**Background**

An oceanographic institute needs a crewed submersible that takes scientists to the sea floor to look, measure and collect samples. It works from a research ship, often in cold water. Our firm builds such craft to order, at most two a year. We are a machining and welding shop that buys in castings, and we have no laminating shop for glass fibre.

**Goals**

- Carry three people to 6000 m (61 MPa), with a pressure proof test at 1.25 times that.
- Give views ahead and to both sides, through windows to ASME PVHO-1.
- Carry 150 kg of instruments and samples besides the crew.
- Run for 12 h at a mean load of 6 kW, from a 120 V main supply.
- Make 3 knots ahead, and hover, turn, rise and sink under thrust.
- Lift 25 kg at 1.4 m from the shoulder with either of two manipulators.
- Keep three people alive for 72 h.
- Surface with the main power gone and all variable ballast flooded. Anything that may snag must come off from inside.
- If the craft is held on the bottom, give a rescue ship a line down to it.

**Constraints**

- Stowed in the ship's hangar: 7.8 m long and 3.8 m wide at most.
- Mass in air: 18.6 t, set by the ship's crane.
- One lifting point for the ship's shackle, which has a 57 mm pin. Lifts reach 2 g, with the fall up to 15° to one side.
- Control surfaces that stand clear of the water take wave slaps of 10 kPa.
- The crew boards afloat through a top hatch at least 480 mm clear. Slop over the deck must stay out of the cabin.

# The design

**A room at 61 MPa**

Depth sets the weight, so I start with the cabin. Three people, seats and a rack need about 2.1 m inside. A cylinder of that bore, worked at 850 MPa, needs 61 × 1070 / 850 = 77 mm of wall. A sphere needs half of that, so it is a sphere with a 40 mm wall. Its stress is 61 × 1090² / (1090² − 1050²) = 847 MPa.

At that stress the steel decides everything. I want 1380 MPa of yield. Ordinarily quenched and tempered, 34CrNiMo6 gives some 800 MPa in 40 mm and less in the thick window seats, and a quench would move a 2.36 m shell by millimetres. So the sphere, its hatch and penetrators and the ballast spheres are of maraging steel, in the 18Ni casting grade, which ages in still air to some 1650 MPa. Test bars aged with each casting must show the 1380 MPa.

The sphere splits at the equator into two sand castings. They are machined inside and out while soft, radiographed, aged, and ground only on joints and seats. Three acrylic windows, 180 mm thick in 90° cones, look 25° down: one 200 mm across its inner face ahead, and one of 120 mm at 38° to each side. The hatch has a 540 mm throat. Its cone points at the sphere's centre, so the sea holds it shut. A welded trunk with its own pump stands round it and keeps out the water that floods the fairing.

At depth the radius shrinks by 847 × 0.7 / 190 000 × 1070 = 3.3 mm. The sphere therefore sits on rubber pads and bushes.

**Floating the rest**

The sphere with its hatch and windows weighs about 6 t and displaces 5.6 t of water, so it carries nothing. Petrol at 700 kg/m³ would need 16.5 m³ for the lift I want, and a bigger hull to hold it. Syntactic foam at 500 kg/m³ gives 10.2 × 525 = 5.4 t from 10.2 m³. Its blocks fill the space between frame and fairing, and slide in wide holes because they shrink.

Three steel ballast spheres hold up to 1 t of water for trim. Two HDPE tanks, open at the foot and blown with air, give freeboard at the surface.

The frame is 316 stainless: plates cut to outline, and hollow section sawn and drilled to flood. At two craft a year this needs no tooling beyond welding fixtures. Lifting loads run from a 50 mm backbone with the eye in it, through an arch, into the main cradle. At 2 g and 20.5 t the eye sees 400 kN, or 400 000 / (115 × 50) = 70 MPa across its 65 mm bore.

Without laminating, the fairing is ASA sheet, mostly 15 mm thick, formed over a plug of the hull. Cold and pressure shrink it by 1%, so each long side panel is fixed at one screw near midships, and the other seam screws slide in slots. Every panel comes off for service.

**Thrust where it is wanted**

A rudder is no use in a hover: at 0.2 m/s a square metre sees about 20 N. I turn the whole stern thruster instead, ±60°, in a 1.2 m duct. At 3 knots, with 6.5 m² of section and a drag coefficient of 0.3 assumed, drag is 2.4 kN. That takes 3.7 kW, or 7.3 kW at half efficiency. The motor gives 290 N m at 300 rpm, 9 kW. Torsion in the plain 35 mm shaft end is 34 MPa. Its key is worked harder. One of 45 mm would press on its slot with 290 / 0.0175 / (35 × 3.2) = 148 MPa, about the yield of the cast bronze hub. The key is 80 mm long, which brings that down to 290 / 0.0175 / (70 × 3.2) = 74 MPa. Two opposed taper roller bearings take the thrust.

Thrust passes through the steering axis, so the cylinder only turns the duct against the flow. It has 1.05 kN m at its weakest end. The thruster rests on the lower bush with 3 mm of end play above, because a sawn and welded frame won't hold less. Two 2.5 kW side pods swivel ±90° on 400 N m actuators for rising, sinking and turning.

The trim wing lies almost balanced on its shaft. A 10 kPa slap on both panels, 17.6 kN acting 43 mm off the axis, turns it with 750 N m. The cylinder can pull with at least 920 N m, and check valves lock it. One panel of 0.88 m² bends the 65 mm shaft by 8.8 kN × 0.53 m = 4.65 kN m. That is 172 MPa, against 725 MPa yield for 17-4 PH.

**Arms and their oil**

Dry electric joints would each need a housing for 61 MPa, and oil-filled ones a gearbox and a brake. Cylinders with valves that lock the oil do without, so thrusters and joints are hydraulic, fed by two 12 kW power units. Valve packs sit outside, and only 24 V supply, control and signal wiring enters the cabin, through two plates with four connectors each. Hoses run along the frame and loop past each joint.

The arm is 700 + 500 + 130 mm plus the hand, 1.64 m to the grip. I size it for 25 kg:

- Shoulder lift: 25 × 9.81 × 1.64 = 402 N m. The 40 mm cylinder gives 1500 N m at its worst angle, and the rest, enough for 135 kg at half reach, carries the arm itself.
- Elbow: 230 N m against 1050 N m.
- Wrist pitch and yaw: 107 and 75 N m against actuators of 450 N m.
- Swing: only the load's share on a slope, against about 1 kN m.
- Wrist roll: 100 N m, enough for 25 kg held 0.4 m off the axis.
- Grip: 16 kN on the crosshead leaves about 2.4 kN on each side of the jaws. Friction needs 0.6 kN.

Links are cut aluminium plates on spacers, with laminate bushes.

**Getting home**

Twelve 12 V, 700 Ah modules hang in two oil-filled boxes low in the frame. Ten of them make the 120 V bank, 84 kWh. Each box hangs on four explosive bolts, and each arm is held by four more and by an explosive pin at its swing cylinder. Each side pod has one. Nickel shot is held by magnets that let go when power fails. A 24 V battery in the cabin works all of this. A latched buoy carries 7000 m of guide line.

**Order of work**

The frame is welded first, and its critical bores are cut after welding. Lower foam goes in, then batteries from below, machinery and arms. The fitted-out sphere is lowered in whole, followed by the first upper foam, tanks, stern thruster, fin, the rest of the foam and fairing. Side pods, wing, masts, buoy and deck fittings come last. Batteries leave again through the open keel.

**Check against the brief**

- 6000 m and proof test: to be tested. The proof stress is 847 × 1.25 = 1060 MPa, against 1380 MPa of yield. The peaks at the window and hatch seats have yet to be worked out. Collapse is estimated at 91 MPa, still to be tested. Hull connectors, dog seals and valves rated for 70 MPa would fall short of the 76 MPa of the proof test, so these and the explosive cartridges are bought for 77 MPa.
- Views: open ahead, missed in part to the sides. The windows' thickness, 180 / 200 = 0.9 of the inner diameter ahead, must still be checked against the tables of PVHO-1. The side windows look 38° off the bow through a slot: their axes pass 15 mm over the shot hoppers and less than 70 mm under the fairing's lower edge, which hide much of the view below and above. The hoppers must move clear, and the fairing and its foam be cut back; lift and trim have to be worked out anew.
- Payload: missed. The foam would leave 200 kg of lift under a hull of ordinary steel. Maraging steel is denser and takes 7.0 t × 0.15 / 7.85 = 0.13 t of that, so about 70 kg is left by estimate. The bow is then too heavy to level even with its spheres empty. Foam and trim have to be worked out anew, together with the lighter frame below.
- Energy: 84 kWh / 6 kW = 14 h when warm, so 12 h takes 86% of the charge; to be tested in cold water.
- 3 knots: to be tested. Hover, turning, rising and sinking: provided, also to be tested.
- Arms: met, 25 kg at 1.64 m. At the ends of their travel they can hit the sample trays and foam, so stops at the joints have to be designed.
- 72 h: met on oxygen, 2 × 14 × 230 = 6440 l against 216 × 26 = 5620 l. The 16 kg of absorbent is to be tested, and the cabin battery's hours with the scrubber running are to be worked out.
- Surfacing flooded: to be tested. Estimated lift is 885 kg with shot, one battery and both arms gone, against 950 kg for the 930 l that full spheres add to their trim water. With 150 kg of payload aboard it takes 1100 kg. So the other battery must go too: 1350 kg in all, at more than 23° bow down. The new trim must bring that angle down. With only trim water in the spheres, dropping both batteries would leave the craft over 22° bow down with the arms still on and over 10° without them, so an interlock must set the order; the model has none yet.
- Snags: missed in part. Arms, side pods and batteries are unbolted from inside, but their hoses and cables still tie them to the hull, and need couplings that pull apart; the stern duct, wing, fins, trays and bow guard stay on. These too must be held by explosive bolts fired from the cabin, with such couplings in any hoses and cables; their leads, and the trim once they are gone, have to be worked out.
- Rescue line: met in length, 7000 m. The buoy's release and rise are to be tested, and the current that its 35 kg of lift can stand with the line out is to be calculated.
- Size: not yet sure. It is drawn right at the limit, 7.80 × 3.80 m with arms folded and helm centred, and welding tolerance can take it over. The side pods, bow guard and folded arms must move in by that much. At full helm the duct makes it 7.93 m.
- Mass: missed. The craft is estimated at about 20.5 t, 10% over, mostly hull, foam and frame. The crane must not lift it until it is down to 18.6 t. The welded frame, about 2.7 t, must be of titanium Ti-6Al-4V ELI: by estimate that saves 1.2 t of metal and 1.1 t of foam, against some 2.0 t needed, 1.9 t and the 0.13 t of foam that would float the denser hull; stiffness and weight are to be checked.
- Lift: to be tested. Pulled straight up, the eye's 70 MPa compares with some 205 MPa of yield for 316, and the 57 mm pin presses on it with 400 000 / (57 × 50) = 140 MPa. With the fall 15° to one side, 104 kN at 100 mm bend its 173 × 50 mm neck at 144 MPa, on top of 45 MPa of pull, and the arch is estimated just under 200 MPa. Both are close to the yield of 316, but far below the 760 MPa of the titanium that must replace it; a proof load is still needed.
- Wave slap: the shaft holds. The bearer under the stern fins sees 7.2 kN m / 72 cm³ = 100 MPa. A slap on one wing panel alone is estimated at 190 MPa in the fin head and more in a corner, where 316 might yield. So the fin head, its posts, cheeks and brace are of duplex stainless 2205, which yields at 450 MPa; the corner is still to be tested.
- Hatch: met for size, 540 mm, or about 500 mm past the dogs of the open hatch. Slop: missed. The trunk ends under the deck and its floor is only 7 mm above the hatch's seat, so a wave that comes in through the open doors can run into the cabin. The trunk's pump is to be tested afloat. A removable collar, sealed to the trunk's rim, must stand above the deck while the hatch is open afloat; its height has to be worked out.

**Not yet safe to dive or hoist**

The model that follows has none of the changes still asked for above. The frame's metal, payload and trim, side views, snag releases, interlock, arm stops, overall size, weight and hatch collar all hold up its release.

design.py (build123d, millimetres) builds the pieces and their assembly, and ends with product, the parts list, where each made piece names the folder of its shop programs. Part 1 of 7:

FILE: design.py
"""X to starboard, y toward the bow, the skids on z = 0."""
import math
from functools import cache

from build123d import *


SIDES = (1, -1)  # starboard, port
X, Y, Z = Vector(1, 0, 0), Vector(0, 1, 0), Vector(0, 0, 1)
PITCH = {3: 0.5, 6: 1, 8: 1.25, 10: 1.5, 12: 1.75, 16: 2, 20: 2.5, 24: 3}  # ISO 261 coarse threads
CLEAR = {3: 3.4, 6: 6.6, 8: 9, 10: 11, 12: 13.5, 16: 17.5, 20: 22}  # ISO 273 clearance holes
CAP_HEAD = {3: (5.5, 2.5), 6: (10, 5), 8: (13, 6), 10: (16, 8), 12: (18, 10), 16: (24, 14), 20: (30, 17)}  # ISO 4762: head, key
BUTTON_HEAD = {6: (10.5, 3.3, 4), 8: (14, 4.4, 5)}  # ISO 7380: head, height, key
NUT = {6: (10, 5.2, 7), 10: (16, 8.4, 11.4), 12: (18, 10.8, 14.4), 16: (24, 14.8, 19.6), 20: (30, 18, 24), 24: (36, 21.5, 28.7)}  # ISO 7040: across flats, hexagon, whole height
SHOULDER = {12: (10, 16, 18, 9, 6), 16: (12, 18, 24, 11, 8), 20: (16, 22, 30, 14, 10)}  # ISO 7379: thread, its length, head, height, key
EYE_BOLT = {12: (30, 54, 30), 24: (50, 90, 50)}  # DIN 580: collar, and the eye outside and inside


def polar(r, angle):
    return r * math.cos(math.radians(angle)), r * math.sin(math.radians(angle))


def circle_of(r, count, start=0):
    return [polar(r, start + 360 * k / count) for k in range(count)]


def grid(x, y):
    return list(dict.fromkeys((a * x, b * y) for a in SIDES for b in SIDES))


SEAM, BELT = 2000, 60  # the side seam, and half the height of the upright belt that runs along it
WALL, STERN_DECK_WALL = 15, 13
DECK_EDGE = 2650
HULL = [  # station, half width, crown, keel; straight from station to station
    (3235, 12, 2068, 1932), (3222, 110, 2132, 1868), (3175, 280, 2228, 1770), (3085, 495, 2348, 1650), (2950, 720, 2486, 1510), (2800, 910, 2607, 1370),
    (2600, 1100, 2742, 1165), (2400, 1238, 2850, 945), (2200, 1340, 2934, 735), (2000, 1409, 2995, 555), (1800, 1452, 3034, 415), (1600, 1470, 3050, 335),
    (330, 1470, 3050, 300), (-700, 1436, 2980, 345), (-1060, 1403, 2934, 400), (-1420, 1345, 2880, 485), (-1700, 1282, 2833, 580), (-1950, 1208, 2785, 690),
    (-2200, 1118, 2729, 825), (-2450, 1008, 2662, 985), (-2700, 865, 2578, 1170), (-2900, 712, 2490, 1340), (-3060, 545, 2398, 1500), (-3135, 426, 2328, 1610),
    (-3195, 285, 2240, 1730), (-3220, 200, 2185, 1800), (-3240, 60, 2098, 1900)]
FAR = 5000
BAY, CHIN_FOOT, BELLY_END = 800, 1650, -1500  # the open keel and bow bay
FIN_SLOT, PANEL_GAP, BOND_LINE, CUTTER_R = 69, 1, 0.18, 10
NOSE_SEAM, NOSE_FLARE, NOSE_GAP = 1180, 2.4, 4  # the nose is a panel of its own, with draft on its belt
SEAM_SCREW_RISE, SEAM_SCREW_PITCH = 30, 360
STRAP_HIGH, STRAP_THICK, STRAP_BEND, STRAP_ENDS = 110, 8, 12, (3150, -110, -3030)
STRAP_SLOT, FIXED_SCREW = (75, 10), (0, 330)  # deep and cold, the panels shrink by 1%: each side is fixed between these stations, and its other screws slide
SPAR_HOLE_STEPS = (0, 12, 24)  # the spars' holes are drawn out aft for the same reason
LAP, LAP_THICK, DECK_SCREW_Z = (-2000, 1570, 2610, 2700), 10, 2672  # the strip inside each shoulder that the decks are screwed to: from y to y, z to z
DECK_SCREWS = {"hatch": (450, 790, 1130, 1470), "waist": (230, -150, -540, -930), "stern": (-1150, -1540, -1900)}

# Deck
DOOR_HALF, DOOR_AFT, DOOR_FORE, DOOR_GAP, DOOR_OPEN = 550, 430, 1490, 4, 120
COAMING_WIDE, COAMING_THICK = 90, 4
HINGE_Y, HINGE_RISE, HINGE_SCREWS = (490, 1430), 16, (-70, -35, 35, 65)
COAMING_SCREWS = [(x, y) for x in (-400, -135, 135, 400) for y in (385, 1535)] + [(s * 597, y) for s in SIDES for y in (800, 1120)]
LEDGE, LEDGE_OPENING, LEDGE_THICK, FLOATING_HOLE = (630, 355, 1565), (525, 450, 1465), 6, 18  # half width, aft and fore end; the deck can shrink between coaming and ledge
DOOR_RIB, DOOR_RIB_AT = (20, 60, 940), (30, 990)  # 800 N on a door's free edge bend it by 5 mm
DOOR_LATCH, LATCH_SCREWS, LATCH_ROD = (40, 470), (24, 18), 250
LATCH_LEVER, LANYARD_Y, PULL_AT = polar(40, -45), 1400, (8, 30, -50)  # the inside release
SCUFF_PLATE, STRIP_CORNER = (110, 40, 1), 30
EYE_Y, EYE_SLOT = 110, (130, 300)
CHOCK_AT, CHOCK = (85, -135), (80, 100, 70)
RAIL_X, RAIL_FORE, RAIL_LENGTH, RAIL_WIDE, RAIL_HIGH = 514, 325, 1010, 70, 45
RAIL_SEAT, LEAF_SEAT, FLOAT_STUD = 30, 8, 30  # under the screws' heads; how far a stud reaches through the buoy's cover into its float
RAIL_SCREWS, PROBE_FEET = [60 + 222.5 * k for k in range(5)], (140, 560)
PROBE_D, PROBE_LENGTH, PROBE_OUT, PROBE_UP = 140, 790, 92, 55
BUOY_Y, BUOY_D, BUOY_GAP, BUOY_FOOT = -1040, 720, 4, 2540
LINE_PACK = (480, 80, 280)  # 49 l take 7000 m of 2.5 mm line, and leave the buoy 35 kg of lift
BUOY_LATCHES = [(s * 365, BUOY_Y + k * 105) for s in SIDES for k in SIDES]
BUOY_LATCH_SCREWS, LATCH_LEAD, LATCH_PIVOT, LATCH_OPEN = (42, 74), 58, (12, 22), 90
BEACON_Y, BUOY_EYES, BOW_EYE, LINE_CLAMP_Y = -1025, (-730, -1350), (-170, 2500), -110
BACKING_PLATE, BACKING_R, BACKING_BED, BOW_EYE_HOLE = (170, 8), 1650, 0.2, 25  # the eye's nut draws it up, and it spreads the handling line's pull over the deck
DECK_SEAMS = (FAR, DOOR_FORE + COAMING_WIDE, DOOR_AFT - COAMING_WIDE, BUOY_Y, -FAR)  # panels that fit the router
DECKS = dict(zip(("bow", "hatch", "waist", "stern"), zip(DECK_SEAMS[1:], DECK_SEAMS)))
STERN_VENT = (-400, -2500)
STRIP_THICK, INNER_ROW, OUTER_ROW = 2, (70, 210), (320, 465)
STRIPS = {  # the fore and aft ends of the non-slip strips, at their inner and outer edges
    "bow inner": (INNER_ROW, (2290, 2260), (1590, 1590)), "bow outer": (OUTER_ROW, (2185, 2065), (1590, 1590)),
    "waist inner": (INNER_ROW, (325, 325), (BUOY_Y, BUOY_Y)), "waist outer": (OUTER_ROW, (325, 325), (-860, -860)),
    "stern inner": (INNER_ROW, (BUOY_Y, BUOY_Y), (-2440, -2420)), "stern outer": (OUTER_ROW, (-1215, -1215), (-2280, -2160)),
    "buoy": (INNER_ROW, (-600, -600), (-1500, -1500))}
DOOR_STRIP = (510, 1410)

# Frame, welded from stainless plate and hollow section
PLATE, SHELF = 15, 8
FORE_CRADLE, MAIN_CRADLE, AFT_CRADLE = 1600, -95, -1470  # their fore faces
SKID_X, SKID_D, SKID_WALL, SKID_AFT, SKID_FORE = 700, 100, 5, -1750, 2800
BEAM, BEAM_X, BEAM_TOP = (120, 120, 6), 1170, 1390
BEARER, BENCH_BEARER_X = (80, 80, 5), 830
FLOOD, FLOOD_END, TUBE_FLOOD = 16, 60, 8  # every hollow section floods
BATTERY_BEARER, BEARER_X, BEARER_TOP, BEARER_PLAY, BRACKET = (60, 60, 8), (110, 510), 480, 10, (80, 70, 20)
STRUT, STRUT_ENDS, BOW_BEAM_Y, BOW_BEAM_DEEP = (50, 4), ((BEAM_X, FORE_CRADLE, 1310), (890, 2700, SEAM - SHELF)), 2900, 150
HORN, HORN_PLAY, KEEPER_Y, KEEPER = (775, 845), 4, -1800, (40, 130)  # the lower edges of the belly panels slide on these horns
TIE_TOP, TIE_DEEP, TIE_FOOT = 700, 120, 200
BEARER_LENGTH = MAIN_CRADLE - PLATE - AFT_CRADLE
SPINE, KEEL_TOP, SPINE_FOOT, SPINE_END, STERN_POST = (120, 100, 6), 1400, 2700, -3950, -3100
YOKE_TOP, YOKE_HALVING, YOKE_FILLET, BACKBONE_THICK, BACKBONE_FOOT = 2970, 2600, 400, 50, 2200  # under 200 MPa at 2 g, with the fall 15 degrees to one side
EYE_Z, EYE_D, EYE_BORE = 3100, 180, 65  # takes a 35 t shackle clear of the deck
PLATFORM_TOP, PLATFORM_FORE, PLATFORM_HALF = 345, 2450, 760
GUARD_D, GUARD_WALL, GUARD_Z, GUARD_BEND, GUARD_FORE = 60, 4, 300, 250, 3440
TRAY, TRAY_AT, TRAY_SCREWS, TRAY_BAR = (460, 560, 150, 2), (260, 3000), (150, 150), (50, 10, 1460)
LIGHT_BAR_Y, LIGHT_BAR_Z, LIGHT_BAR = 2850, 1560, (80, 10, 1300)
LIGHTS, CAMERAS, SONAR_X = (-590, -400, 400, 590), (-230, 230), 90
HOPPER, HOPPER_Y = (300, 300, 6, 410), 2100  # beside the platform, just aft of the arms' sweep: the shot offsets the batteries, which hang aft
HOPPER_X, HOPPER_FOOT = PLATFORM_HALF + HOPPER[0] / 2, PLATFORM_TOP - PLATE
ANODE_Y, ANODE_Z = (1850, 2200), 210

# Crew sphere
SPHERE_AT = Vector(0, 1100, 1450)
SPHERE_BORE, SPHERE_WALL = 2100, 40  # machined inside and out, so the shell collapses at 91 MPa, 1.5 times the working depth
ARC_STEP = 1  # the spheres' meridians run straight for so many degrees, within the lathe's tolerance
FLANGE_R, FLANGE_UNDER, FLANGE_JOINT, FLANGE_TOP, FLANGE_ROOT, BOLT_R, BOLT_COUNT = 1180, -15, 12, 35, 20, 1140, 36  # heights from the equator
WINDOW_WAY = ((0, SPHERE_AT.Y + 80), 2 * FLANGE_R + 40)  # the room in which the windows pass as the sphere is lowered
SEAL_R, SEAL_WIDE, GROOVE_DEEP, PILOT_R = 1100, 10, 8, 1107
SEAT_ANGLES, SEAT_BOLT_R, SEAT, SEAT_THICK, SEAT_PAD = (0, 180, 270), 1146, (1112, 1210, 200), 25, 20  # the sphere shrinks 3.3 mm in radius at 6000 m, so it sits in rubber
SEAT_BUSH, FLOOR_BUSH = (20.5, 36, FLANGE_TOP - FLANGE_UNDER + SEAT_PAD, 56, 6), (8.4, 20, 6, 34, 3)  # bore, seat, length, flange and its thickness
PORT_THICK, PORT_DOWN, RING_THICK, RING_LAP, RING_GASKET = 180, 25, 20, 25, 10  # 90 degree cones to ASME PVHO-1
SEAT_RATIO, SEAT_LIP = 1.16, 15  # the window's small diameter over the seat's, so that the cone runs on behind it
PORT_FACE, PORT_COLLAR, KNUCKLE_RISE, FILLET = 1145, (42, 125, 210, 45), 8, 600  # the collar's face, knuckle, foot and inner foot, from the seat's rim: it stands about the middle of the wall
PORTS = {"centre": (200, (0,), 12), "side": (120, (-38, 38), 10)}
WINDOW_RELIEF, WINDOW_CORD, PENETRATOR_CORD = 8, 5.7, 3  # each O-ring lies in the three-cornered groove at the rim of its cone, squeezed 18 to 20%
WINDOW_SEAL, PENETRATOR_SEAL = 2.35, 1.2  # the cord's middle, from the groove's two square sides
PLUG, PLUG_MOUTH = ((75, -70), (82, 0)), ((81.6, -4), (86.2, 0))
PENETRATOR_UP, PENETRATOR_BEARINGS, PENETRATOR_FACE = 25, (150, 210), 1105
PENETRATOR_BOSS, HATCH_BOSS = (140, 280, 200), (470, 490, 580, 400)  # radii of the face, the knuckle if any, the foot and the inner foot
PENETRATOR_SCREWS, CONNECTORS = circle_of(112, 6), circle_of(36, 4, 45)
SUPPLY, MACHINES, ARM, EMERGENCY = range(4)  # what the connectors of each penetrator serve
HATCH_SEAT, HATCH_TOP, HATCH_OPEN = ((270, 985), (295, 1075)), 1095, 90  # this cone too points at the centre: at depth the hatch stays down without friction, and its dogs go slack
HATCH_HINGE, HATCH_ARM_X, HATCH_ARM_HIGH, HATCH_ARM_SCREWS, HATCH_BLOCK = (-390, 1122), 90, 45, (-240, -170), (29.5, 90, 65)
HINGE_CAN, HINGE_SQUARE, VALVE_STEM = (76, 280), 22, 72
DOG_X, DOG_REACH, DOG_SEAL, HATCH_LIP, HATCH_SEAL_R = 200, 95, (28, 6.3), 330, HATCH_SEAT[1][0] + 8  # the seal's heel stands at the cone's mouth, with no gap behind it
TRUNK, TRUNK_Y, TRUNK_FLOOR, TRUNK_MARGIN = (872, 435, 4, 430), -20, 6, 9  # the walls that keep the sea from the open hatch: width, half length, thickness, height
TRUNK_SCREWS, TRUNK_DRAIN = [spot for spot in circle_of(400, 12, 15) if spot[1] > -350], (395, 375)
FLOOR_Z, FLOOR_R, FLOOR_THICK, FLOOR_SCREWS = -790, 680, 6, circle_of(650, 6)
FLOOR_TOP = FLOOR_Z + FLOOR_BUSH[4] + FLOOR_THICK
COUCH, COUCH_X, PILOT_SEAT, RACK, RACK_Y = (340, 220, 3, 640), 400, (300, 200, 3, 300), (400, 180, 3, 900), -590
BOARD, BOARD_HOLES, BOARD_Z, STANDOFF = (120, 80, 1.6), grid(55, 35), (300, 390, 480, 570), 8
SOCKETS = {"supply": (-3, 33), "console": (-54, -4), "sensors": (-20, -33), "valves": (47, 0)}  # on the board
OXYGEN_AT, OXYGEN_FEET, CONSOLE_Y, CONSOLE_FEET = (320, -455), (75, 75), 430, (130, 60)
CELL_Y, CELL_FEET, SCRUBBER_Z, SCRUBBER_FEET = -400, (150, 120), 750, (150, 90)
ABSORBENT, ABSORBENT_SCREWS, LOCKER = (260, 330, 200), [(k * 90, 120) for k in SIDES], (300, 350, 15)  # a case under each couch lifts out through this opening, under the cushion
PANEL_AT, PANEL_FEET = (300, 440), (65, 45)  # the release panel stands at the pilot's right hand

# Ballast spheres, for up to 1 t of water in all
BALLAST = {"bow": (400, 16, (30, -30, 90, -90)), "stern": (520, 21, (0, 120, -120))}  # outside radius, wall, angles of the mounting bolts; machined inside and out, they collapse at 100 MPa
BALLAST_AT = {"bow": [(460, 2480), (-460, 2480)], "stern": [(0, -2100)]}
BALLAST_FLANGE, BALLAST_THICK, BALLAST_BOLTS, BALLAST_SEAL, BALLAST_PLAY = 55, 22, 12, 11, 24  # the seal lies so far outside the wall
POLE_OUT, POLE_IN = (30, 14, 120), (20, 16, 90)  # the boss round each port: its face's radius, its height and its foot's radius
SEA_VALVE = (70, 60)

# Fin and wing
FIN_HALF, FIN_WALL, FIN_NOSE, FIN_CREST, FIN_RISE, FIN_END = 66, 6, -1600, (-1660, 2960), 10, -3230
FIN_FOOT = [(-1500, 2808), (-1690, 2808), (-1950, 2720), (-2450, 2600), (-2900, 2420), (FIN_END, 2130)]  # inside the fairing
FIN_SCREWS = [(y, 2750) for y in (-2280, -2580, -2880, -3180)] + [(y, 3030) for y in (-2850, -3180)]
FOOT_SCREWS = [(x, 2730 + z) for x, z in grid(87, 60)]
HEAD, HEAD_TOP, HEAD_FORE, HEAD_END, HEAD_POSTS = (120, 80, 6), 3070, -2720, -3935, (-2850, -3300)
HEAD_POST, MAST_PLATE, MAST_THICK = (100, 80, 5), (-2370, -3230), 12
MASTS = {"telephone": (-2484, 95), "transponder": (-2745, 85), "aerial": (-2915, 36), "strobe": (-3100, 74)}  # station, screws from it
VENT_PIPE, FIN_CABLE_Y, TRIM_HOSE_Y, TRIM_PORT_Y = (-1790, 2870), -2640, -3480, -3760
WING = [(100, -2805), (100, -3935), (415, -3935), (1185, -4345), (1185, -3738)]
WING_THICK, WING_EDGE, WING_CORNER, WING_PIVOT, WING_TRIM = 40, 12, 30, (-3600, 3030), 15  # the shaft lies near the middle of the panels: 10 kPa of wave turn them with 750 N m
WING_SCREWS, NUT_PLATE = [(130, y - 75 * k) for y in (-3185, -3490) for k in range(3)], 6  # their nut plate passes between the panel and the shaft
ROOT_PLATE, ROOT_THICK, EAR_THICK, LUG_GAP, LUG_FOOT = (92, 158, -3150, -3675), 20, 8, HEAD[0] + 2 * PLATE + 10, 60
HEAD_CHEEK, SHAFT_PASSAGE, LUG_EYE = (200, 120, 30), 67, 95  # a cheek's length, height and corner radius; the shaft passes clear through the head's own walls
CROSS_BAR, CROSS_BAR_Y = (50, 20, 310), -3420
WING_SHAFT, WING_HANGERS, HANGER, HANGER_SCREWS = (65, 1800), (400, 850), (150, 15, 90, 20), 58  # under the panels; a hanger's length, foot, boss and thickness
WING_PLUGS, HANGER_TAP = [(-x, -3860) for x in (190, 250, 310)], 30
ANCHOR_PLATE, ANCHOR_SCREWS, HEAD_BRACE = (108, 130, 10), grid(40, 50), (-3450, -3610, 4)
HORN_Z, TRIM_ANCHOR, ANCHOR_Y, TRIM_SENSOR_Y = 3195, (-3880, 3185), -3865, -3285
STERN_FIN_Z, STERN_FIN_THICK, STERN_FIN_ROOT = 2300, 50, (-1990, -2200, -2450, -2700, -2900)
STERN_FIN_TIP = [(660, -3190), (1340, -3540), (1470, -3100), (1400, -2780), (1255, -2340)]
SPARS, SPAR_WINDOW, SPAR_SHOULDER, SPAR_CONE, SPAR_LENGTH = [(1140, -2295), (1050, -2570), (940, -2785)], 80, 95, 3, 380
FIN_BEARER, FIN_BEARER_Y = (1300, 170, 35), -2890  # reach, and depth at its middle and its ends. It lies under the middle of both fins, and takes their 10 kPa of wave at 100 MPa
BEARER_SCREWS, BEARER_HOLE, BEARER_SLOT = (750, 1000, 1250), 13, (50, range(2176, 2265, 22))  # the slot in each shoulder is a row of holes
FIN_UNDERSIDE = STERN_FIN_Z - STERN_FIN_THICK / 2

# Steering and swivels
STEER_Y, STEER_RANGE, DUCT_INLET = -3870, 60, -3700
STEER_PLAY = 3  # the thruster rests on its lower bush, and has this end play under the upper one
DUCT_Z = (KEEL_TOP + SPINE_FOOT - STEER_PLAY) / 2
DUCT = [(560, 0), (588, 10), (600, 35), (600, 230), (556, 380), (522, 380), (510, 330), (510, 110), (522, 45), (540, 10)]
DUCT_WALL, SPOKE_END, PIN_START, CROSS_BOLTS = 9, 497, 375, (395, 430, 465)  # the ring floats on four radial pins, with 12 mm to spare inside and out
SLEEVE, SLEEVE_HOLE = (59.7, 50, 612), 60  # on the lower steering pin, from its spoke to its bush: it bears the thruster's weight; the upper pin's collar, as wide and as far out, stops its lift
DUCT_FLOODS, DUCT_FLOOD, DUCT_FLOOD_Z = (78, 102, 258, 282), 25, 120  # the hollow duct floods at the bottom and vents at the top
SWIVEL_Y, SWIVEL_Z, SWIVEL_RANGE, POD_X, HOSE_PORT = 50, 2130, 90, 1700, 170
SWIVEL_CHEEKS, SWIVEL_START, SWIVEL_END, SWIVEL_BOLTS = (1215, 1365), 1045, 1560, (1070, 1525)
ACTUATOR_SCREWS, OUTRIGGER_END = grid(45, 45), 1480
SIDE_DUCT = [(186, 105), (196, 108), (200, 118), (172, 265), (164, 265), (160, 240), (160, 150), (168, 122), (177, 108)]

# Thrusters
CUP_GRIP, CONE_GRIP, SEAL_GRIP = 0.03, 0.02, 0.35  # interference: N7 housings, m5 journals, and the oversize of a lip seal's rubber case
THRUSTERS = {
    "side": dict(body=110, length=110, bearing=(20, 42, 15), seal=(28, 40), stub=16, key=(5, 5, 20), nut=12, fine=1, screw=6, motor=(78, 130), circles=(46, 34), hub=(56, 56), spokes=(55, 1), tube=(50, 40), pilot=55,
                 blades=[(18, 18, 20, 5), (55, 34, 20, 4), (95, 44, 17, 3), (130, 40, 12, 2.5), (152, 22, 6, 2)]),
    "stern": dict(body=170, length=200, bearing=(40, 68, 19), seal=(50, 65), stub=35, key=(10, 8, 80), nut=20, fine=1.5, screw=10, motor=(120, 200), circles=(72, 54), hub=(120, 110), spokes=(150, 4), tube=(60, 50), pilot=80,
                  blades=[(40, 34, 46, 12), (170, 95, 50, 9), (300, 130, 48, 7), (420, 120, 36, 5), (490, 60, 16, 3)])}  # blades: radius, half chord, half rise, half thickness
BLADE_COUNT, BLADE_EDGE, RETAINER, COLLAR, SPOKE_SEAT, MOTOR_PILOT = 4, 1.2, 16, 30, 8, 5

# Arms
ARM_AT, ARM_RANGE = (520, 2250), 120
SHOULDER_AT, UPPER_ARM, FOREARM, WRIST = (150, 260), 700, 500, 130
LIFT_POSE, LIFT_LOW, ELBOW_POSE, PITCH_POSE = 70, -20, -110, 15  # stowed
LEVER, REACH, REACH_OUT, SHUT_ANGLE = 120, 485, 70, 25  # each cylinder works on a triangle of these two sides
LINK_THICK, LINK_HALF, INNER_GAP, OUTER_GAP = 15, 45, 70, 110
TURRET, TURRET_FOOT, POST_SCREWS = (110, 100, 150), 25, circle_of(88, 4, 45)
TURRET_TOP, POST_FLANGE = TURRET_FOOT + TURRET[2], 14
CHEEK_SCREWS, LEVER_SCREWS = [(y, z) for y in (-34, 34) for z in (48, 125)], grid(42, 37)
UPPER_SPACERS, FORE_SPACERS, WRIST_SCREWS = (200, 350, 500), (170, 380), circle_of(25, 4, 45)
RAM = dict(eye=48, wide=69, pin=20, barrel=56, bore=40, rod=22, length=335, stroke_rod=330)  # 40/22 x 220
SLEWING_RAM = {**RAM, "eye": 56, "wide": 25, "pin": 25}
TRIM_RAM = dict(eye=28, wide=23, pin=12, barrel=38, bore=25, rod=14, length=340, stroke_rod=230)  # 25/14 x 100
ADAPTER_SCREWS, ROLL_SCREWS, ROLL_FACE = grid(56, 18), [(-22, 100), (22, 100)], 137
GRIP_SCREWS, PALM_SCREWS, PALM_GAP, PALM_THICK = grid(26, 16), [(x, 162 + y) for x, y in grid(37, 12)], 64, 8
FINGER_PIVOT, GRIP_PIN, GRIP_STROKE, FINGER_THICK = (32, 237), 230, 16, 12
FINGER = [(-49, -23), (-51, 4), (-20, 16), (-8, 34), (-4, 62), (-14, 92), (-32, 104), (-32, 118), (-10, 116), (14, 90), (26, 50), (22, 0), (12, -21)]
FINGER_PIN, CROSSHEAD_PIN = 16, 12

# Batteries, machinery and buoyancy
BATTERY_BOX, BATTERY_X, BATTERY_WALL, BATTERY_FEET = (600, 1140, 1120), sum(BEARER_X) / 2, 20, ((BEARER_X[1] - BEARER_X[0]) / 2, 585)
BATTERY_Y = AFT_CRADLE + BEARER_LENGTH / 2
BATTERY_SLOT = (22, 14.5)  # deep and cold, the floor slides 6 mm in from each end screw and 2 mm across
MODULE, MODULE_COUNT = (556, 179, 1040), 6  # ten 700 Ah cells each: ten modules give 120 V, two 24 V; their links are left out
SIDE_SCREWS, END_SCREWS = range(-500, 501, 200), (-190, 0, 190)
LID_SCREWS = [(k * (BATTERY_BOX[0] - BATTERY_WALL) / 2, y) for k in SIDES for y in SIDE_SCREWS] + [(x, k * (BATTERY_BOX[1] - BATTERY_WALL) / 2) for k in SIDES for x in END_SCREWS]
CONTACTOR_Y, CONTACTOR_FEET, RELIEF_Y, BLADDER_Y = 200, (170, 200), -60, -320  # with 0.05 bar and the oil's own head, the walls see 3 MPa and each lid screw 170 N
SOCKET_AT, CARTRIDGE, PIN_CARTRIDGE, NOTCH = (470, 285), (32, 32), (44, 28), 3  # an explosive bolt's or pin's sealed cartridge, across and long, and the width of the notch at which it parts
CHARGE = "non-fragmenting, its cartridge sealed for 770 bar, 24 V 4 ohm initiator (no-fire 1 A, all-fire 3.5 A for 10 ms)"
POWER_UNIT_AT, POWER_UNIT_FEET = (1020, -1020), (160, 330)
VALVES_AT, VALVE_FEET = (1060, -370), (160, 150)
ARM_VALVES_AT, ARM_VALVE_FEET = (160, 1900), (115, 130)
PUMP_AT, PUMP_FEET = (920, 1620), (130, 140)
COMPENSATOR_AT, COMPENSATOR_FEET = (860, -2060), (100, 100)
BOTTLE_AT, BOTTLE_FEET = (1270, 400), (135, 100)
TANK = [(1130, SEAM), (1420, SEAM), (1420, 2230), (1260, 2510), (1000, 2710), (620, 2880), (620, 2420), (900, 2140)]
TANK_AFT, TANK_FORE, TANK_WALL, TANK_EDGE = 345, 1585, 10, 40
TANK_SCREWS, TANK_VENT, TANK_FLOODS, FLOOD_HOLE = [(1310, y) for y in range(605, 1330, 120)], (620, 965, 2790), [(1170, y) for y in range(830, 1101, 90)], 50  # 10 l/s leave at 0.03 bar
TANK_TIE, TANK_TIE_BEND, TANK_TIE_Z, TANK_TIE_IN, TIE_SCREWS = (2 * TANK_VENT[0], 70, 8, 220), 14, 2680, 25, (80, 45)  # joins the tanks' inner walls; its screws from its middle and from its back
TIE_NUTS = [(y, TANK_TIE_Z + k * TIE_SCREWS[0]) for y in (TANK_AFT + TANK_TIE_IN + TIE_SCREWS[1], TANK_FORE - TANK_TIE_IN - TIE_SCREWS[1]) for k in SIDES]
RIVET_NUT = (13, 21)
FOAM_GAP, FOAM_SEAT, FOAM_DENSITY, TIE_BOLT, INSERT_DEEP = 27, 400, 0.5, 432, 28  # 10.2 m3 leave the craft 70 kg light with three people, and too heavy in the bow for its ballast water to level it
FOAM_HOLE, FOAM_WASHER, TIE_HOLE = 22, (37, 3), 24  # the foam shrinks 0.7% at depth, so it slides on the frame under wide washers, and round its tie bolts
FLANK_PIN, FLANK_PIN_HOLE = (16, 30), 20  # each flank block shortens by 11 mm: its fore end slides on two shoulder screws, whose heads stand 15 off the cradle
FOAM_LUG, LUG_BOLT, SHELF_RIB = (80, 20, 260), (90, -560), (850, 100, 10)  # the middle blocks lift 6.8 kN each: a lug under the backbone holds their inner edges, and a rib stiffens each shelf
UNDER_SHELF = SEAM - SHELF
FOAM = {  # what each block fills inside the fairing: boxes from x to x, y to y, z to z
    "bow": [(12, FAR, FORE_CRADLE, 3130, SEAM, FAR)],
    "chin": [(0, FAR, BOW_BEAM_Y + SHELF, 3130, CHIN_FOOT, UNDER_SHELF)],
    "waist": [(80, FAR, MAIN_CRADLE, 323, 2300, FAR), (80, 1020, MAIN_CRADLE, 323, 2250, 2300)],
    "middle": [(30, FAR, -1465, -115, SEAM, FAR), (30, 330, -1465, -820, 1790, SEAM), (30, 520, -820, -115, 1880, SEAM)],
    "stern": [(120, FAR, -2270, -1490, SEAM, FAR)],
    "cheek": [(810, FAR, 1630, 2700, 0, UNDER_SHELF)],
    "flank": [(725, FAR, MAIN_CRADLE, FORE_CRADLE - PLATE, 0, 1265), (1240, FAR, MAIN_CRADLE, FORE_CRADLE - PLATE, 1265, 1600)],
    "hip": [(750, FAR, -1465, -128, 0, 1295), (630, 750, -1465, -128, TIE_TOP + 10, 1295), (880, FAR, -1465, -128, 1295, BEAM_TOP - 10), (5, 630, -208, -128, TIE_TOP + 10, 1295)],
    "tail": [(110, FAR, -2830, AFT_CRADLE - PLATE, 0, 1380), (110, FAR, -2830, -2290, 1380, 1940)],
    "cradle": [(0, 385, MAIN_CRADLE, 330, 240, 1385), (0, 560, 330, 700, 240, 1385), (385, 560, MAIN_CRADLE, 330, 380, 930), (385, 600, MAIN_CRADLE, 330, 930, 1385)],  # this and the next two lie in the open keel bay
    "keel": [(0, 560, 705, FORE_CRADLE - PLATE, 110, 700)],
    "platform": [(0, 640, 1620, 2140, 110, PLATFORM_TOP - PLATE), (0, 400, 2140, 2360, 110, 270), (0, 640, 2360, 2460, 110, 270), (0, 640, 2460, 2900, 110, 305)]}
FOAM_SCREWS = {  # by the plate that they pass, and the block whose bonded inserts they go into
    "bow beam": {"chin": [(150, 1900), (480, 1930)]},
    "fore cradle": {"flank": [(960, 960), (1130, 1170)], "keel": [(150, 385), (300, 280), (450, 440)]},
    "main cradle": {"flank": [(830, 850), (1130, 1190)], "cradle": [(40, 800), (300, 1320)]},
    "aft cradle": {"tail": [(300, 750), (250, 1330), (650, 1330)]},
    "machine shelf": {"hip": [(950, -1420), (950, -605), (1150, -605), (1000, -170)]},
    "platform": {"platform": [(370, 1800), (400, 2080)]}}
FOAM_BOLTS = {"bow": [(1230, 1780), (1150, 2200), (130, 2860)], "waist": [(480, 2680), (950, 2480)], "middle": [(900, -500), (900, -1100)], "stern": [(820, -1640), (700, -1850)]}

# Materials and finishes
STAINLESS, ALLOY, SHEET_ALLOY, BRONZE = "stainless steel 316", "aluminium 6061-T6", "aluminium 5052-H32", "phosphor bronze"
HULL_STEEL, DUPLEX = "alloy steel 18Ni(Cast) maraging", "stainless steel 2205"
LAMINATE, BROWN = "phenolic laminate", "#7a5230 plastic"
RED, WHITE, PALE, DARK, BRIGHT = "#d8302c plastic", "#e8ece8 plastic", "#d9d6c0 plastic", "#26282b paint", "stainless steel"
WHITE_PAINT, PALE_PAINT, RED_PAINT, GREY_PAINT, BLACK_RUBBER = "#e4e8e0 paint", "#d6dcc4 paint", "#d8302c paint", "#8d9296 paint", "black rubber"
TURRET_BUSH, SWIVEL_BUSH, WING_BUSH = (60, 70, 30, 84, 4.8), (40, 50, 30, 70, 4.8), (WING_SHAFT[0] + 0.15, 75, PLATE, 90, 4.8)  # bore, seat, length, flange and its thickness
PIN_BUSH, STEERING_BUSH = (20.25, 25, LINK_THICK, 36, 4.8), (50, 59.7, SPINE[1], 100, DUCT_Z - SLEEVE[2] - KEEL_TOP)  # every bush is held by its flange; the laminate ones keep 0.2 of play when cold and deep
SQUEEZE, FACE_GASKET, LID_GASKET, BOX_GASKET = 0.8, 1, 3, 2  # flat gaskets are drawn down to this share of their thickness
STEERING_HOLE, BUSH_SCREWS, BUSH_SEAT = 60, [(-40, 0), (40, 0)], 10  # the steering bush slips into its drilled hole and is screwed down by its flange
POWER_CABLE, CONTROL_CABLE, SENSOR_CABLE, RELEASE_LEAD, MAIN_HOSE, TWIN_HOSE, PIPE = 22, 12, 8, 6, 20, 10, 12  # supply, return, drain and sensor lead run as one bundle
BOX_HALF = (CONTACTOR_FEET[0] - 12, CONTACTOR_FEET[1] + 6)  # the contactor box's walls


# ---------------------------------------------------------------- features


def at(point, way=Z, x=None):
    return Location(Plane(point, x_dir=x, z_dir=way))


def across(y):
    """Stands a plate athwartships: its x and y are the craft's x and z, and it grows aft from y."""
    return at((0, y, 0), -Y, X)


def along(x):
    """Stands a plate fore and aft: its x and y are the craft's y and z, and it grows to starboard from x."""
    return at((x, 0, 0), X, Y)


def flipped(side, z):
    """The port copy of a flat piece is the starboard one turned over about the height z."""
    return Pos(0, 0, z) * Rot(0, 0 if side > 0 else 180, 0) * Pos(0, 0, -z)


def both(points):
    """Points on the starboard side, and their mirror images in the order that closes an outline."""
    return [*points, *((-x, y) for x, y in points[::-1] if x)]


def zone(x0, x1, y0, y1, z0, z1):
    return Solid.make_box(x1 - x0, y1 - y0, z1 - z0, Plane((x0, y0, z0)))


def block(*limits, mode=Mode.ADD):
    add(zone(*limits), mode=mode)


def rod(point, way, d, length, mode=Mode.ADD):
    add(Solid.make_cylinder(d / 2, length, Plane(point, z_dir=way)), mode=mode)


def bore(point, way, d, depth):
    rod(point, way, d, depth, Mode.SUBTRACT)


def bulge(radius, chord):
    return math.copysign(abs(radius) - math.sqrt(radius ** 2 - chord ** 2 / 4), radius)


def meridian(profile):
    """The corners of a profile of (radius, z) points. A third number is the radius of the arc that leads to that point: above 0 if it turns left."""
    points = []
    for (r0, z0, *_), (r, z, *arc) in zip(profile[-1:] + profile, profile):
        start, end = Vector(r0, 0, z0), Vector(r, 0, z)
        if arc:
            curve = Edge.make_three_point_arc(start, (start + end) / 2 + Y.cross(end - start).normalized() * bulge(arc[0], (end - start).length), end)
            count = math.ceil(curve.length / max(math.radians(ARC_STEP) * curve.radius, 20))
            points += [curve @ (k / count) for k in range(1, count)]
        points += [end] * (end != start)
    return points


def spun(profile):
    return Solid.revolve(Face(Wire.make_polygon(meridian(profile))), 360, Axis.Z)


def turned(profile, mode=Mode.ADD):
    add(spun(profile), mode=mode)


def tapped(point, way, d, depth):
    """A blind thread, and the core hole that runs on under it."""
    core, end = (d - PITCH[d]) / 2, depth + 2 * PITCH[d]
    add(at(point, way) * spun([(0, -1), (d / 2, -1), (d / 2, depth), (core, depth), (core, end), (0, end + 0.6 * core)]), mode=Mode.SUBTRACT)


def outline(points, radius=0, mode=Mode.ADD):
    face = Face(Wire.make_polygon(points))
    add(face.fillet_2d(radius, face.vertices()) if radius else face, mode=mode)


def window(x0, x1, y0, y1, radius):
    outline([(x0, y0), (x1, y0), (x1, y1), (x0, y1)], radius, Mode.SUBTRACT)


def discs(points, d, mode=Mode.ADD):
    with Locations(*points):
        Circle(d / 2, mode=mode)


def holes(points, d):
    discs(points, d, Mode.SUBTRACT)


def hexagon(z, flats, height, mode=Mode.ADD):
    add(Solid.extrude(Face(Wire.make_polygon([(x, y, z) for x, y in circle_of(flats / math.sqrt(3), 6)])), Z * height), mode=mode)


def make_box_section(w, h, wall, length):
    with BuildPart() as tube:
        with BuildSketch():
            RectangleRounded(w, h, 2 * wall)
            RectangleRounded(w - 2 * wall, h - 2 * wall, wall, mode=Mode.SUBTRACT)
        extrude(amount=length)
    return tube.part


def make_shut_section(size, length):
    """A hollow section whose ends are welded shut: the sea gets in through a cross hole near each."""
    with BuildPart() as tube:
        add(make_box_section(*size, length))
        for z in (FLOOD_END, length - FLOOD_END):
            bore((0, -size[1], z), Y, FLOOD, 2 * size[1])
    return tube.part


def make_ring(outside, inside, height):
    with BuildPart() as ring:
        turned([(inside / 2, 0), (outside / 2, 0), (outside / 2, height), (inside / 2, height)])
    return ring.part


def bush_profile(inside, outside, length, flange, thick):
    r, seat = inside / 2, outside / 2 + 0.03
    return [(r + 0.5, thick), (r, thick - 0.5), (r, 0.5 - length), (r + 0.5, -length), (seat - 0.8, -length), (seat, 0.8 - length), (seat, 0), (flange / 2, 0), (flange / 2, thick)]


def make_bush(size):
    """A flanged bush: the flange stands on z = 0."""
    with BuildPart() as bush:
        turned(bush_profile(*size))
    return bush.part


def channel(width, height, thick, length, plane, bend=None):
    """A sheet bent to a U, open toward the plane's y; the inside radius is its thickness, unless bend gives another."""
    bend = bend or thick
    with BuildSketch(plane) as section:
        with Locations((0, height)):
            RectangleRounded(width, 2 * height, bend + thick)
            RectangleRounded(width - 2 * thick, 2 * height - 2 * thick, bend, mode=Mode.SUBTRACT)
        with Locations((0, 2 * height)):
            Rectangle(2 * width, 2 * height, mode=Mode.SUBTRACT)
    return Solid.extrude(section.sketch.face().moved(Location(plane.z_dir * -length / 2)), plane.z_dir * length)


# ---------------------------------------------------------------- standard parts


@cache
def make_cap_screw(d, length):
    head, key = CAP_HEAD[d]
    with BuildPart() as screw:
        rod((0, 0, -length), Z, d, length)
        rod((0, 0, 0), Z, head, d)
        hexagon(0.45 * d, key, d, Mode.SUBTRACT)
    return screw.part


@cache
def make_button_screw(d, length):
    head, high, key = BUTTON_HEAD[d]
    with BuildPart() as screw:
        turned([(0, -length), (d / 2, -length), (d / 2, 0), (head / 2, 0), (head / 2, 0.3 * high), (0.65 * key, high), (0, high)])
        hexagon(0.35 * high, key, high, Mode.SUBTRACT)
    return screw.part


def make_shoulder_screw(d, length):
    thread, run, head, high, key = SHOULDER[d]
    with BuildPart() as screw:
        turned([(0, -length - run), (thread / 2, -length - run), (thread / 2, -length), (d / 2 - 0.02, -length), (d / 2 - 0.02, 0), (head / 2, 0), (head / 2, high), (0, high)])
        hexagon(0.4 * high, key, high, Mode.SUBTRACT)
    return screw.part


def make_nut(d):
    flats, high, whole = NUT[d]
    with BuildPart() as nut:
        hexagon(0, flats, high)
        rod((0, 0, high), Z, 0.9 * flats, whole - high)
        bore((0, 0, 0), Z, d, whole)
    return nut.part


def make_weld_nut():
    """DIN 977 M12."""
    with BuildPart() as nut:
        hexagon(0, 19, 13)
        rod((0, 0, 0), Z, 30, 3)
        bore((0, 0, 0), Z, 12, 13)
    return nut.part


def make_release_bolt(d, length, parting):
    """An explosive bolt: the cartridge in its head drives a piston down the shank, which parts at the notch and is thrown clear."""
    case, high = CARTRIDGE
    notch = [(d / 2, -parting - NOTCH / 2), (d / 2 - 0.7 * PITCH[d], -parting), (d / 2, NOTCH / 2 - parting)]
    with BuildPart() as bolt:
        turned([(0, -length), (d / 2, -length), *notch, (d / 2, 0), (case / 2, 0), (case / 2, high), (0, high)])
        hexagon(high, NUT[d][0], 0.65 * d)
    return bolt.part


def make_slot_nut():
    """Its neck stands on z = 0, and slides along x."""
    with BuildPart() as nut:
        block(-11, 11, -9, 9, -3.5, 0)
        block(-7, 7, 0.15 - STRAP_SLOT[1] / 2, STRAP_SLOT[1] / 2 - 0.15, 0, STRAP_THICK - 0.5)
        bore((0, 0, -3.5), Z, 8, 12)
    return nut.part


def make_o_ring(r, cord):
    with BuildPart() as ring:
        add(Solid.make_torus(r, cord / 2))
    return ring.part


def make_taper_ring(seat, race, wide):
    """The cone (with its rollers) or the cup of a taper roller bearing; the large end is at z = 0."""
    with BuildPart() as ring:
        turned([(seat / 2, 0), (race / 2 + wide / 8, 0), (race / 2 - wide / 8, wide), (seat / 2, wide)])
    return ring.part


def make_dowel(d, length):
    with BuildPart() as pin:
        turned([(0, 0), (d / 2 - 1.2, 0), (d / 2, 1.2), (d / 2, length - 1.2), (d / 2 - 1.2, length), (0, length)])
    return pin.part


# ---------------------------------------------------------------- the hull's lines


def row_at(y, less=0):
    fore, aft = next((a, b) for a, b in zip(HULL, HULL[1:]) if b[0] <= y <= a[0])
    _, half, crown, keel = (p + (q - p) * (y - fore[0]) / (aft[0] - fore[0]) for p, q in zip(fore, aft))
    return y, half - less, crown - less, keel + less


def arcs_of(half, high):
    """Each quarter of a section is two arcs that meet at 45 degrees: the radii of the crown and of the side."""
    s = math.sqrt(0.5)
    return (s * half - (1 - s) * high) / (2 * s - 1), (s * high - (1 - s) * half) / (2 * s - 1)


def rim(row, angle, upper=True):
    """The point of a section whose normal rises (or falls) by angle, and that normal."""
    y, half, top, keel = row
    high, way = (top - SEAM if upper else SEAM - keel) - BELT, 1 if upper else -1
    crown, side = arcs_of(half, high)
    c, s = polar(1, angle)
    x, z = (half - side + side * c, side * s) if angle <= 45 else (crown * c, high - crown + crown * s)
    return Vector(x, y, SEAM + way * (BELT + z)), Vector(c, 0, way * s)


def normal_of(girthwise, run):
    return Vector(girthwise.X, -run.dot(girthwise) / run.Y, girthwise.Z).normalized()


def skin_point(k, angle, upper, out):
    point, girthwise = rim(HULL[k], angle, upper)
    if k in (0, len(HULL) - 1):
        return point + Y * (out if k == 0 else -out)
    fore, aft = (normal_of(girthwise, rim(HULL[j], angle, upper)[0] - point) for j in (k - 1, k + 1))
    return point + (fore + aft) * (out / (1 + fore.dot(aft)))


@cache
def hull(out=0):
    """The solid hull, grown by out."""
    sections = []
    for k in range(len(HULL)):
        edges, ends = [], []
        for upper in (True, False):
            right = [skin_point(k, angle, upper, out) for angle in (0, 22.5, 45, 90)]
            points = right + [Vector(-p.X, p.Y, p.Z) for p in right[2::-1]]
            edges += [Edge.make_three_point_arc(*points[i:i + 3]) for i in (0, 2, 4)]
            ends.append((points[0], points[-1]))
        sections.append(Wire(edges + [Edge.make_line(a, b) for a, b in zip(*ends)]))
    return Solid.make_loft(sections, ruled=True)

def on_deck(x, y):
    """A place on the outside of the deck: z along its normal, x to starboard."""
    row = row_at(y)
    angle = math.degrees(math.acos(abs(x) / arcs_of(row[1], row[2] - SEAM - BELT)[0]))
    point, girthwise = rim(row, angle)
    normal, side = normal_of(girthwise, rim(row_at(y + 0.1), angle)[0] - point), math.copysign(1, x)
    return at((x, y, point.Z), (side * normal.X, normal.Y, normal.Z), (girthwise.Z, 0, -side * girthwise.X))


def half_width(y, z):
    _, half, top, _ = row_at(y)
    high, up = top - SEAM - BELT, z - SEAM - BELT
    crown, side = arcs_of(half, high)
    return half - side + math.sqrt(side ** 2 - up ** 2) if up < side * math.sqrt(0.5) else math.sqrt(crown ** 2 - (crown - high + up) ** 2)


def under_belly(x, y):
    _, half, _, keel = row_at(y)
    crown = arcs_of(half, SEAM - keel - BELT)[0]
    return keel + crown - math.sqrt(crown ** 2 - x ** 2)


def waterline(out, fore, aft):
    """The belt's starboard outline in plan, grown by out, from fore to aft."""
    line = [skin_point(k, 0, True, out) for k in range(len(HULL))]
    cut = lambda y: next((a.X + (b.X - a.X) * (y - a.Y) / (b.Y - a.Y), y) for a, b in zip(line, line[1:]) if b.Y <= y <= a.Y)
    return [cut(fore), *((p.X, p.Y) for p in line if aft < p.Y < fore), cut(aft)]


def seam_screws(side, upper, keep=lambda x, y: True):
    """The row of screws above or below the side seam; their x runs aft along it."""
    places = []
    for fore, aft in zip(HULL[2:-5], HULL[3:-4]):
        run = Vector(aft[1] - fore[1], aft[0] - fore[0])
        count = max(round(run.length / SEAM_SCREW_PITCH), 1)
        for k in range(count):
            x, y, _ = Vector(fore[1], fore[0]) + run * ((k + 0.5) / count)
            if keep(x, y):
                places.append(at((side * x, y, SEAM + (SEAM_SCREW_RISE if upper else -SEAM_SCREW_RISE)), (-side * run.Y, run.X, 0), (side * run.X, run.Y, 0)))
    return places


SHOULDER_SCREWS = lambda side: seam_screws(side, True, lambda x, y: y < NOSE_SEAM)
NOSE_SCREWS = lambda lift=0.75: [place * Pos(0, 0, lift) for side in SIDES for place in seam_screws(side, True, lambda x, y: y > NOSE_SEAM)]
BELLY_SCREWS = lambda side: seam_screws(side, False, lambda x, y: x > BAY + 30 and y > BELLY_END)
TAIL_SCREWS = lambda side: seam_screws(side, False, lambda x, y: y < BELLY_END)
CHIN_SCREWS = lambda: [place for side in SIDES for place in seam_screws(side, False, lambda x, y: x < BAY - 30 and y > 0)]
PANEL_SCREWS = lambda: [place for side in SIDES for place in SHOULDER_SCREWS(side) + BELLY_SCREWS(side) + TAIL_SCREWS(side)] + CHIN_SCREWS()
SLIDES = lambda place: not FIXED_SCREW[0] < place.position.Y < FIXED_SCREW[1]
CROWN_R = arcs_of(HULL[11][1], HULL[11][2] - SEAM - BELT)[0]
CROWN_AXIS = HULL[11][2] - CROWN_R


def drill_at(places, d, depth=WALL):
    """Holes under screw heads."""
    add([place * Solid.make_cylinder(d / 2, depth + 4, Plane((0, 0, 2), z_dir=-Z)) for place in places], mode=Mode.SUBTRACT)


def flared_hull(out=0):
    """The hull's upper half, on a belt that widens downward."""
    rims = []
    for z, grown in ((SEAM - BELT, out + NOSE_FLARE), (SEAM + BELT, out)):
        line = [skin_point(k, 0, True, grown) for k in range(len(HULL))]
        rims.append(Wire.make_polygon([(p.X, p.Y, z) for p in line] + [(-p.X, p.Y, z) for p in line[::-1]]))
    return (hull(out) & zone(-FAR, FAR, -FAR, FAR, SEAM + BELT, FAR)) + Solid.make_loft(rims, ruled=True)


def skin(*limits, wall=WALL, body=hull):
    add(body() & zone(*limits))
    add(body(-wall), mode=Mode.SUBTRACT)


def well(face):
    return Solid.extrude(face.moved(Pos(0, 0, SEAM)), Z * SEAM)


def buoy_well(d):
    return well(Face(Wire.make_circle(d / 2, Plane((0, BUOY_Y, 0)))))


def deck_openings():
    """Doors, lifting eye, buoy and fin."""
    with BuildSketch() as openings:
        outline([(-DOOR_HALF, DOOR_AFT), (DOOR_HALF, DOOR_AFT), (DOOR_HALF, DOOR_FORE), (-DOOR_HALF, DOOR_FORE)], CUTTER_R)
        with Locations((0, EYE_Y + 20)):
            SlotOverall(EYE_SLOT[1], EYE_SLOT[0], rotation=90)
        discs([(0, BUOY_Y)], BUOY_D)
        with Locations((0, FIN_NOSE + FIN_SLOT - FIN_HALF - 500)):
            SlotOverall(1000, 2 * FIN_SLOT, rotation=90)
    return openings.faces()


# ---------------------------------------------------------------- where the deck's fittings stand


def hinge_place(side, y):
    return on_deck(side * (DOOR_HALF + DOOR_GAP / 2), y) * Rot(0, 0, 0 if side > 0 else 180)


def on_curve(place, run, lift=0):
    """The place so far along the deck's curve, and so far above it."""
    return place * Pos(0, 0, -CROWN_R) * Rot(0, math.degrees(run / CROWN_R), 0) * Pos(0, 0, CROWN_R + lift)


def hinge_screws(side, on_door, lift=0):
    return [on_curve(hinge_place(side, y), run, lift) for y in HINGE_Y for run in HINGE_SCREWS if (run < 0) == on_door]


def door_latch_place(side):
    """x points outboard on both doors."""
    return on_deck(side * DOOR_LATCH[0], DOOR_LATCH[1]) * Rot(0, 0, 90 - 90 * side)


def latch_screws(side, lift=0):
    return [on_curve(door_latch_place(side) * Pos(0, LATCH_SCREWS[1]), k * LATCH_SCREWS[0], lift) for k in SIDES]


def coaming_screws(lift=0):
    """With those of the hinges, they pass the deck and go into the ledge."""
    return [on_deck(*spot) * Pos(0, 0, lift) for spot in COAMING_SCREWS] + [place for side in SIDES for place in hinge_screws(side, False, lift)]


def deck_screws(names=DECK_SCREWS, sides=SIDES):
    return [on_deck(side * half_width(y, DECK_SCREW_Z), y) for name in names for y in DECK_SCREWS.get(name, ()) for side in sides]


def deck_wall(name):
    return STERN_DECK_WALL if name == "stern" else WALL


def rail_place(side):
    """x to starboard, y up, z aft along the rail."""
    fore, aft = on_deck(side * RAIL_X, RAIL_FORE), on_deck(side * RAIL_X, RAIL_FORE - RAIL_LENGTH)
    way = (aft.position - fore.position).normalized()
    return at(fore.position, way, Plane(on_deck(side * RAIL_X, RAIL_FORE - RAIL_LENGTH / 2)).z_dir.cross(way))


def rail_screws(side, lift=0, spots=RAIL_SCREWS):
    return [rail_place(side) * at((0, lift, run), Y) for run in spots]


def buoy_latch_place(x, y):
    return on_deck(x, y) * Rot(0, 0, 0 if x > 0 else 180)


def buoy_latch_screws(lift=0):
    return [on_curve(buoy_latch_place(*spot), run, lift) for spot in BUOY_LATCHES for run in BUOY_LATCH_SCREWS]


def lead_hole(x, y):
    return on_curve(buoy_latch_place(x, y), LATCH_LEAD)


def chock_screws(lift=0):
    return [on_deck(0, CHOCK_AT[1]) * Pos(0, 0, -CROWN_R) * Rot(0, math.degrees(side * CHOCK_AT[0] / CROWN_R), 0) * Pos(0, 0, CROWN_R + lift) for side in SIDES]


# ---------------------------------------------------------------- fairing


def on_panel(name, holes):
    aft, fore = DECKS[name]
    return [(place, d) for places, d in holes for place in places if aft < place.position.Y < fore]


def deck_threads(name):
    """(place, size) of the tapped holes in one panel."""
    return on_panel(name, [(buoy_latch_screws(), 6), (rail_screws(1) + rail_screws(-1) + chock_screws(), 8), ([on_deck(0, LINE_CLAMP_Y)], 12)])


def deck_holes(name):
    return on_panel(name, [(deck_screws(), CLEAR[6]), (coaming_screws(), FLOATING_HOLE), ([lead_hole(*spot) for spot in BUOY_LATCHES], 10), ([on_deck(*BOW_EYE)], BOW_EYE_HOLE)])


def make_deck(name):
    """The bow deck is bonded to the nose, and lifts off with it; the others are screwed down."""
    (aft, fore), bonded = DECKS[name], name == "bow"
    with BuildPart() as deck:
        skin(-FAR, FAR, aft + (NOSE_GAP if bonded else PANEL_GAP), fore, DECK_EDGE + (BOND_LINE if bonded else PANEL_GAP), FAR, wall=deck_wall(name))
        add([well(face) for face in deck_openings()], mode=Mode.SUBTRACT)
        for place, d in deck_threads(name) + deck_holes(name):
            drill_at([place], d)
    return deck.part


def make_nose():
    with BuildPart() as panel:
        skin(-FAR, FAR, NOSE_SEAM + NOSE_GAP, FAR, SEAM + PANEL_GAP, DECK_EDGE, body=flared_hull)
        drill_at(NOSE_SCREWS(), CLEAR[8])
    return panel.part


def shoulder_ports():
    """(y, z, diameter) of the holes for the swivel shaft, the thruster's hoses and the stern fin's spars and bearer."""
    return [(SWIVEL_Y, SWIVEL_Z, 48), (SWIVEL_Y + HOSE_PORT, SWIVEL_Z, 48), *((y - step, STERN_FIN_Z, 40) for _, y in SPARS for step in SPAR_HOLE_STEPS),
            *((FIN_BEARER_Y - 13, z, BEARER_SLOT[0]) for z in BEARER_SLOT[1])]


def make_shoulder(side):
    with BuildPart() as panel:
        skin(FIN_SLOT, FAR, -FAR, NOSE_SEAM, SEAM + PANEL_GAP, DECK_EDGE)
        for y, z, d in shoulder_ports():
            bore((0, y, z), X, d, FAR)
        drill_at(SHOULDER_SCREWS(1), CLEAR[8])
        if side < 0:
            mirror(about=Plane.YZ, mode=Mode.REPLACE)
            drill_at([on_deck(*STERN_VENT)], 12)
    return panel.part


def make_lap(side):
    with BuildPart() as lap:
        skin(FIN_SLOT, FAR, *LAP, wall=LAP_THICK, body=lambda out=0: hull(out - WALL - BOND_LINE))
        drill_at(deck_screws(sides=[1]), 6, WALL + LAP_THICK)
        if side < 0:
            mirror(about=Plane.YZ, mode=Mode.REPLACE)
    return lap.part


def make_belly(side):
    with BuildPart() as panel:
        skin(BAY, FAR, BELLY_END + PANEL_GAP, FAR, 0, SEAM - PANEL_GAP)
        drill_at(BELLY_SCREWS(1), CLEAR[8])
        if side < 0:
            mirror(about=Plane.YZ, mode=Mode.REPLACE)
    return panel.part


def make_tail_belly(side):
    with BuildPart() as panel:
        skin(FIN_SLOT, FAR, -FAR, BELLY_END - PANEL_GAP, 0, SEAM - PANEL_GAP)
        drill_at(TAIL_SCREWS(1), CLEAR[8])
        if side < 0:
            mirror(about=Plane.YZ, mode=Mode.REPLACE)
    return panel.part


def make_chin():
    with BuildPart() as panel:
        skin(2 * PANEL_GAP - BAY, BAY - 2 * PANEL_GAP, SEAM, FAR, CHIN_FOOT, SEAM - PANEL_GAP)
        drill_at(CHIN_SCREWS(), CLEAR[8])
    return panel.part


def strap_line(fore):
    return waterline(-WALL - STRAP_THICK / 2, *((STRAP_ENDS[0], STRAP_ENDS[1] + 0.5) if fore else (STRAP_ENDS[1] - 0.5, STRAP_ENDS[2])))


def strap_screws(fore):
    """On the strap's outer face."""
    return [place * Pos(0, 0, -WALL) for upper in (True, False) for place in seam_screws(1, upper, lambda x, y: (y > STRAP_ENDS[1]) == fore)]
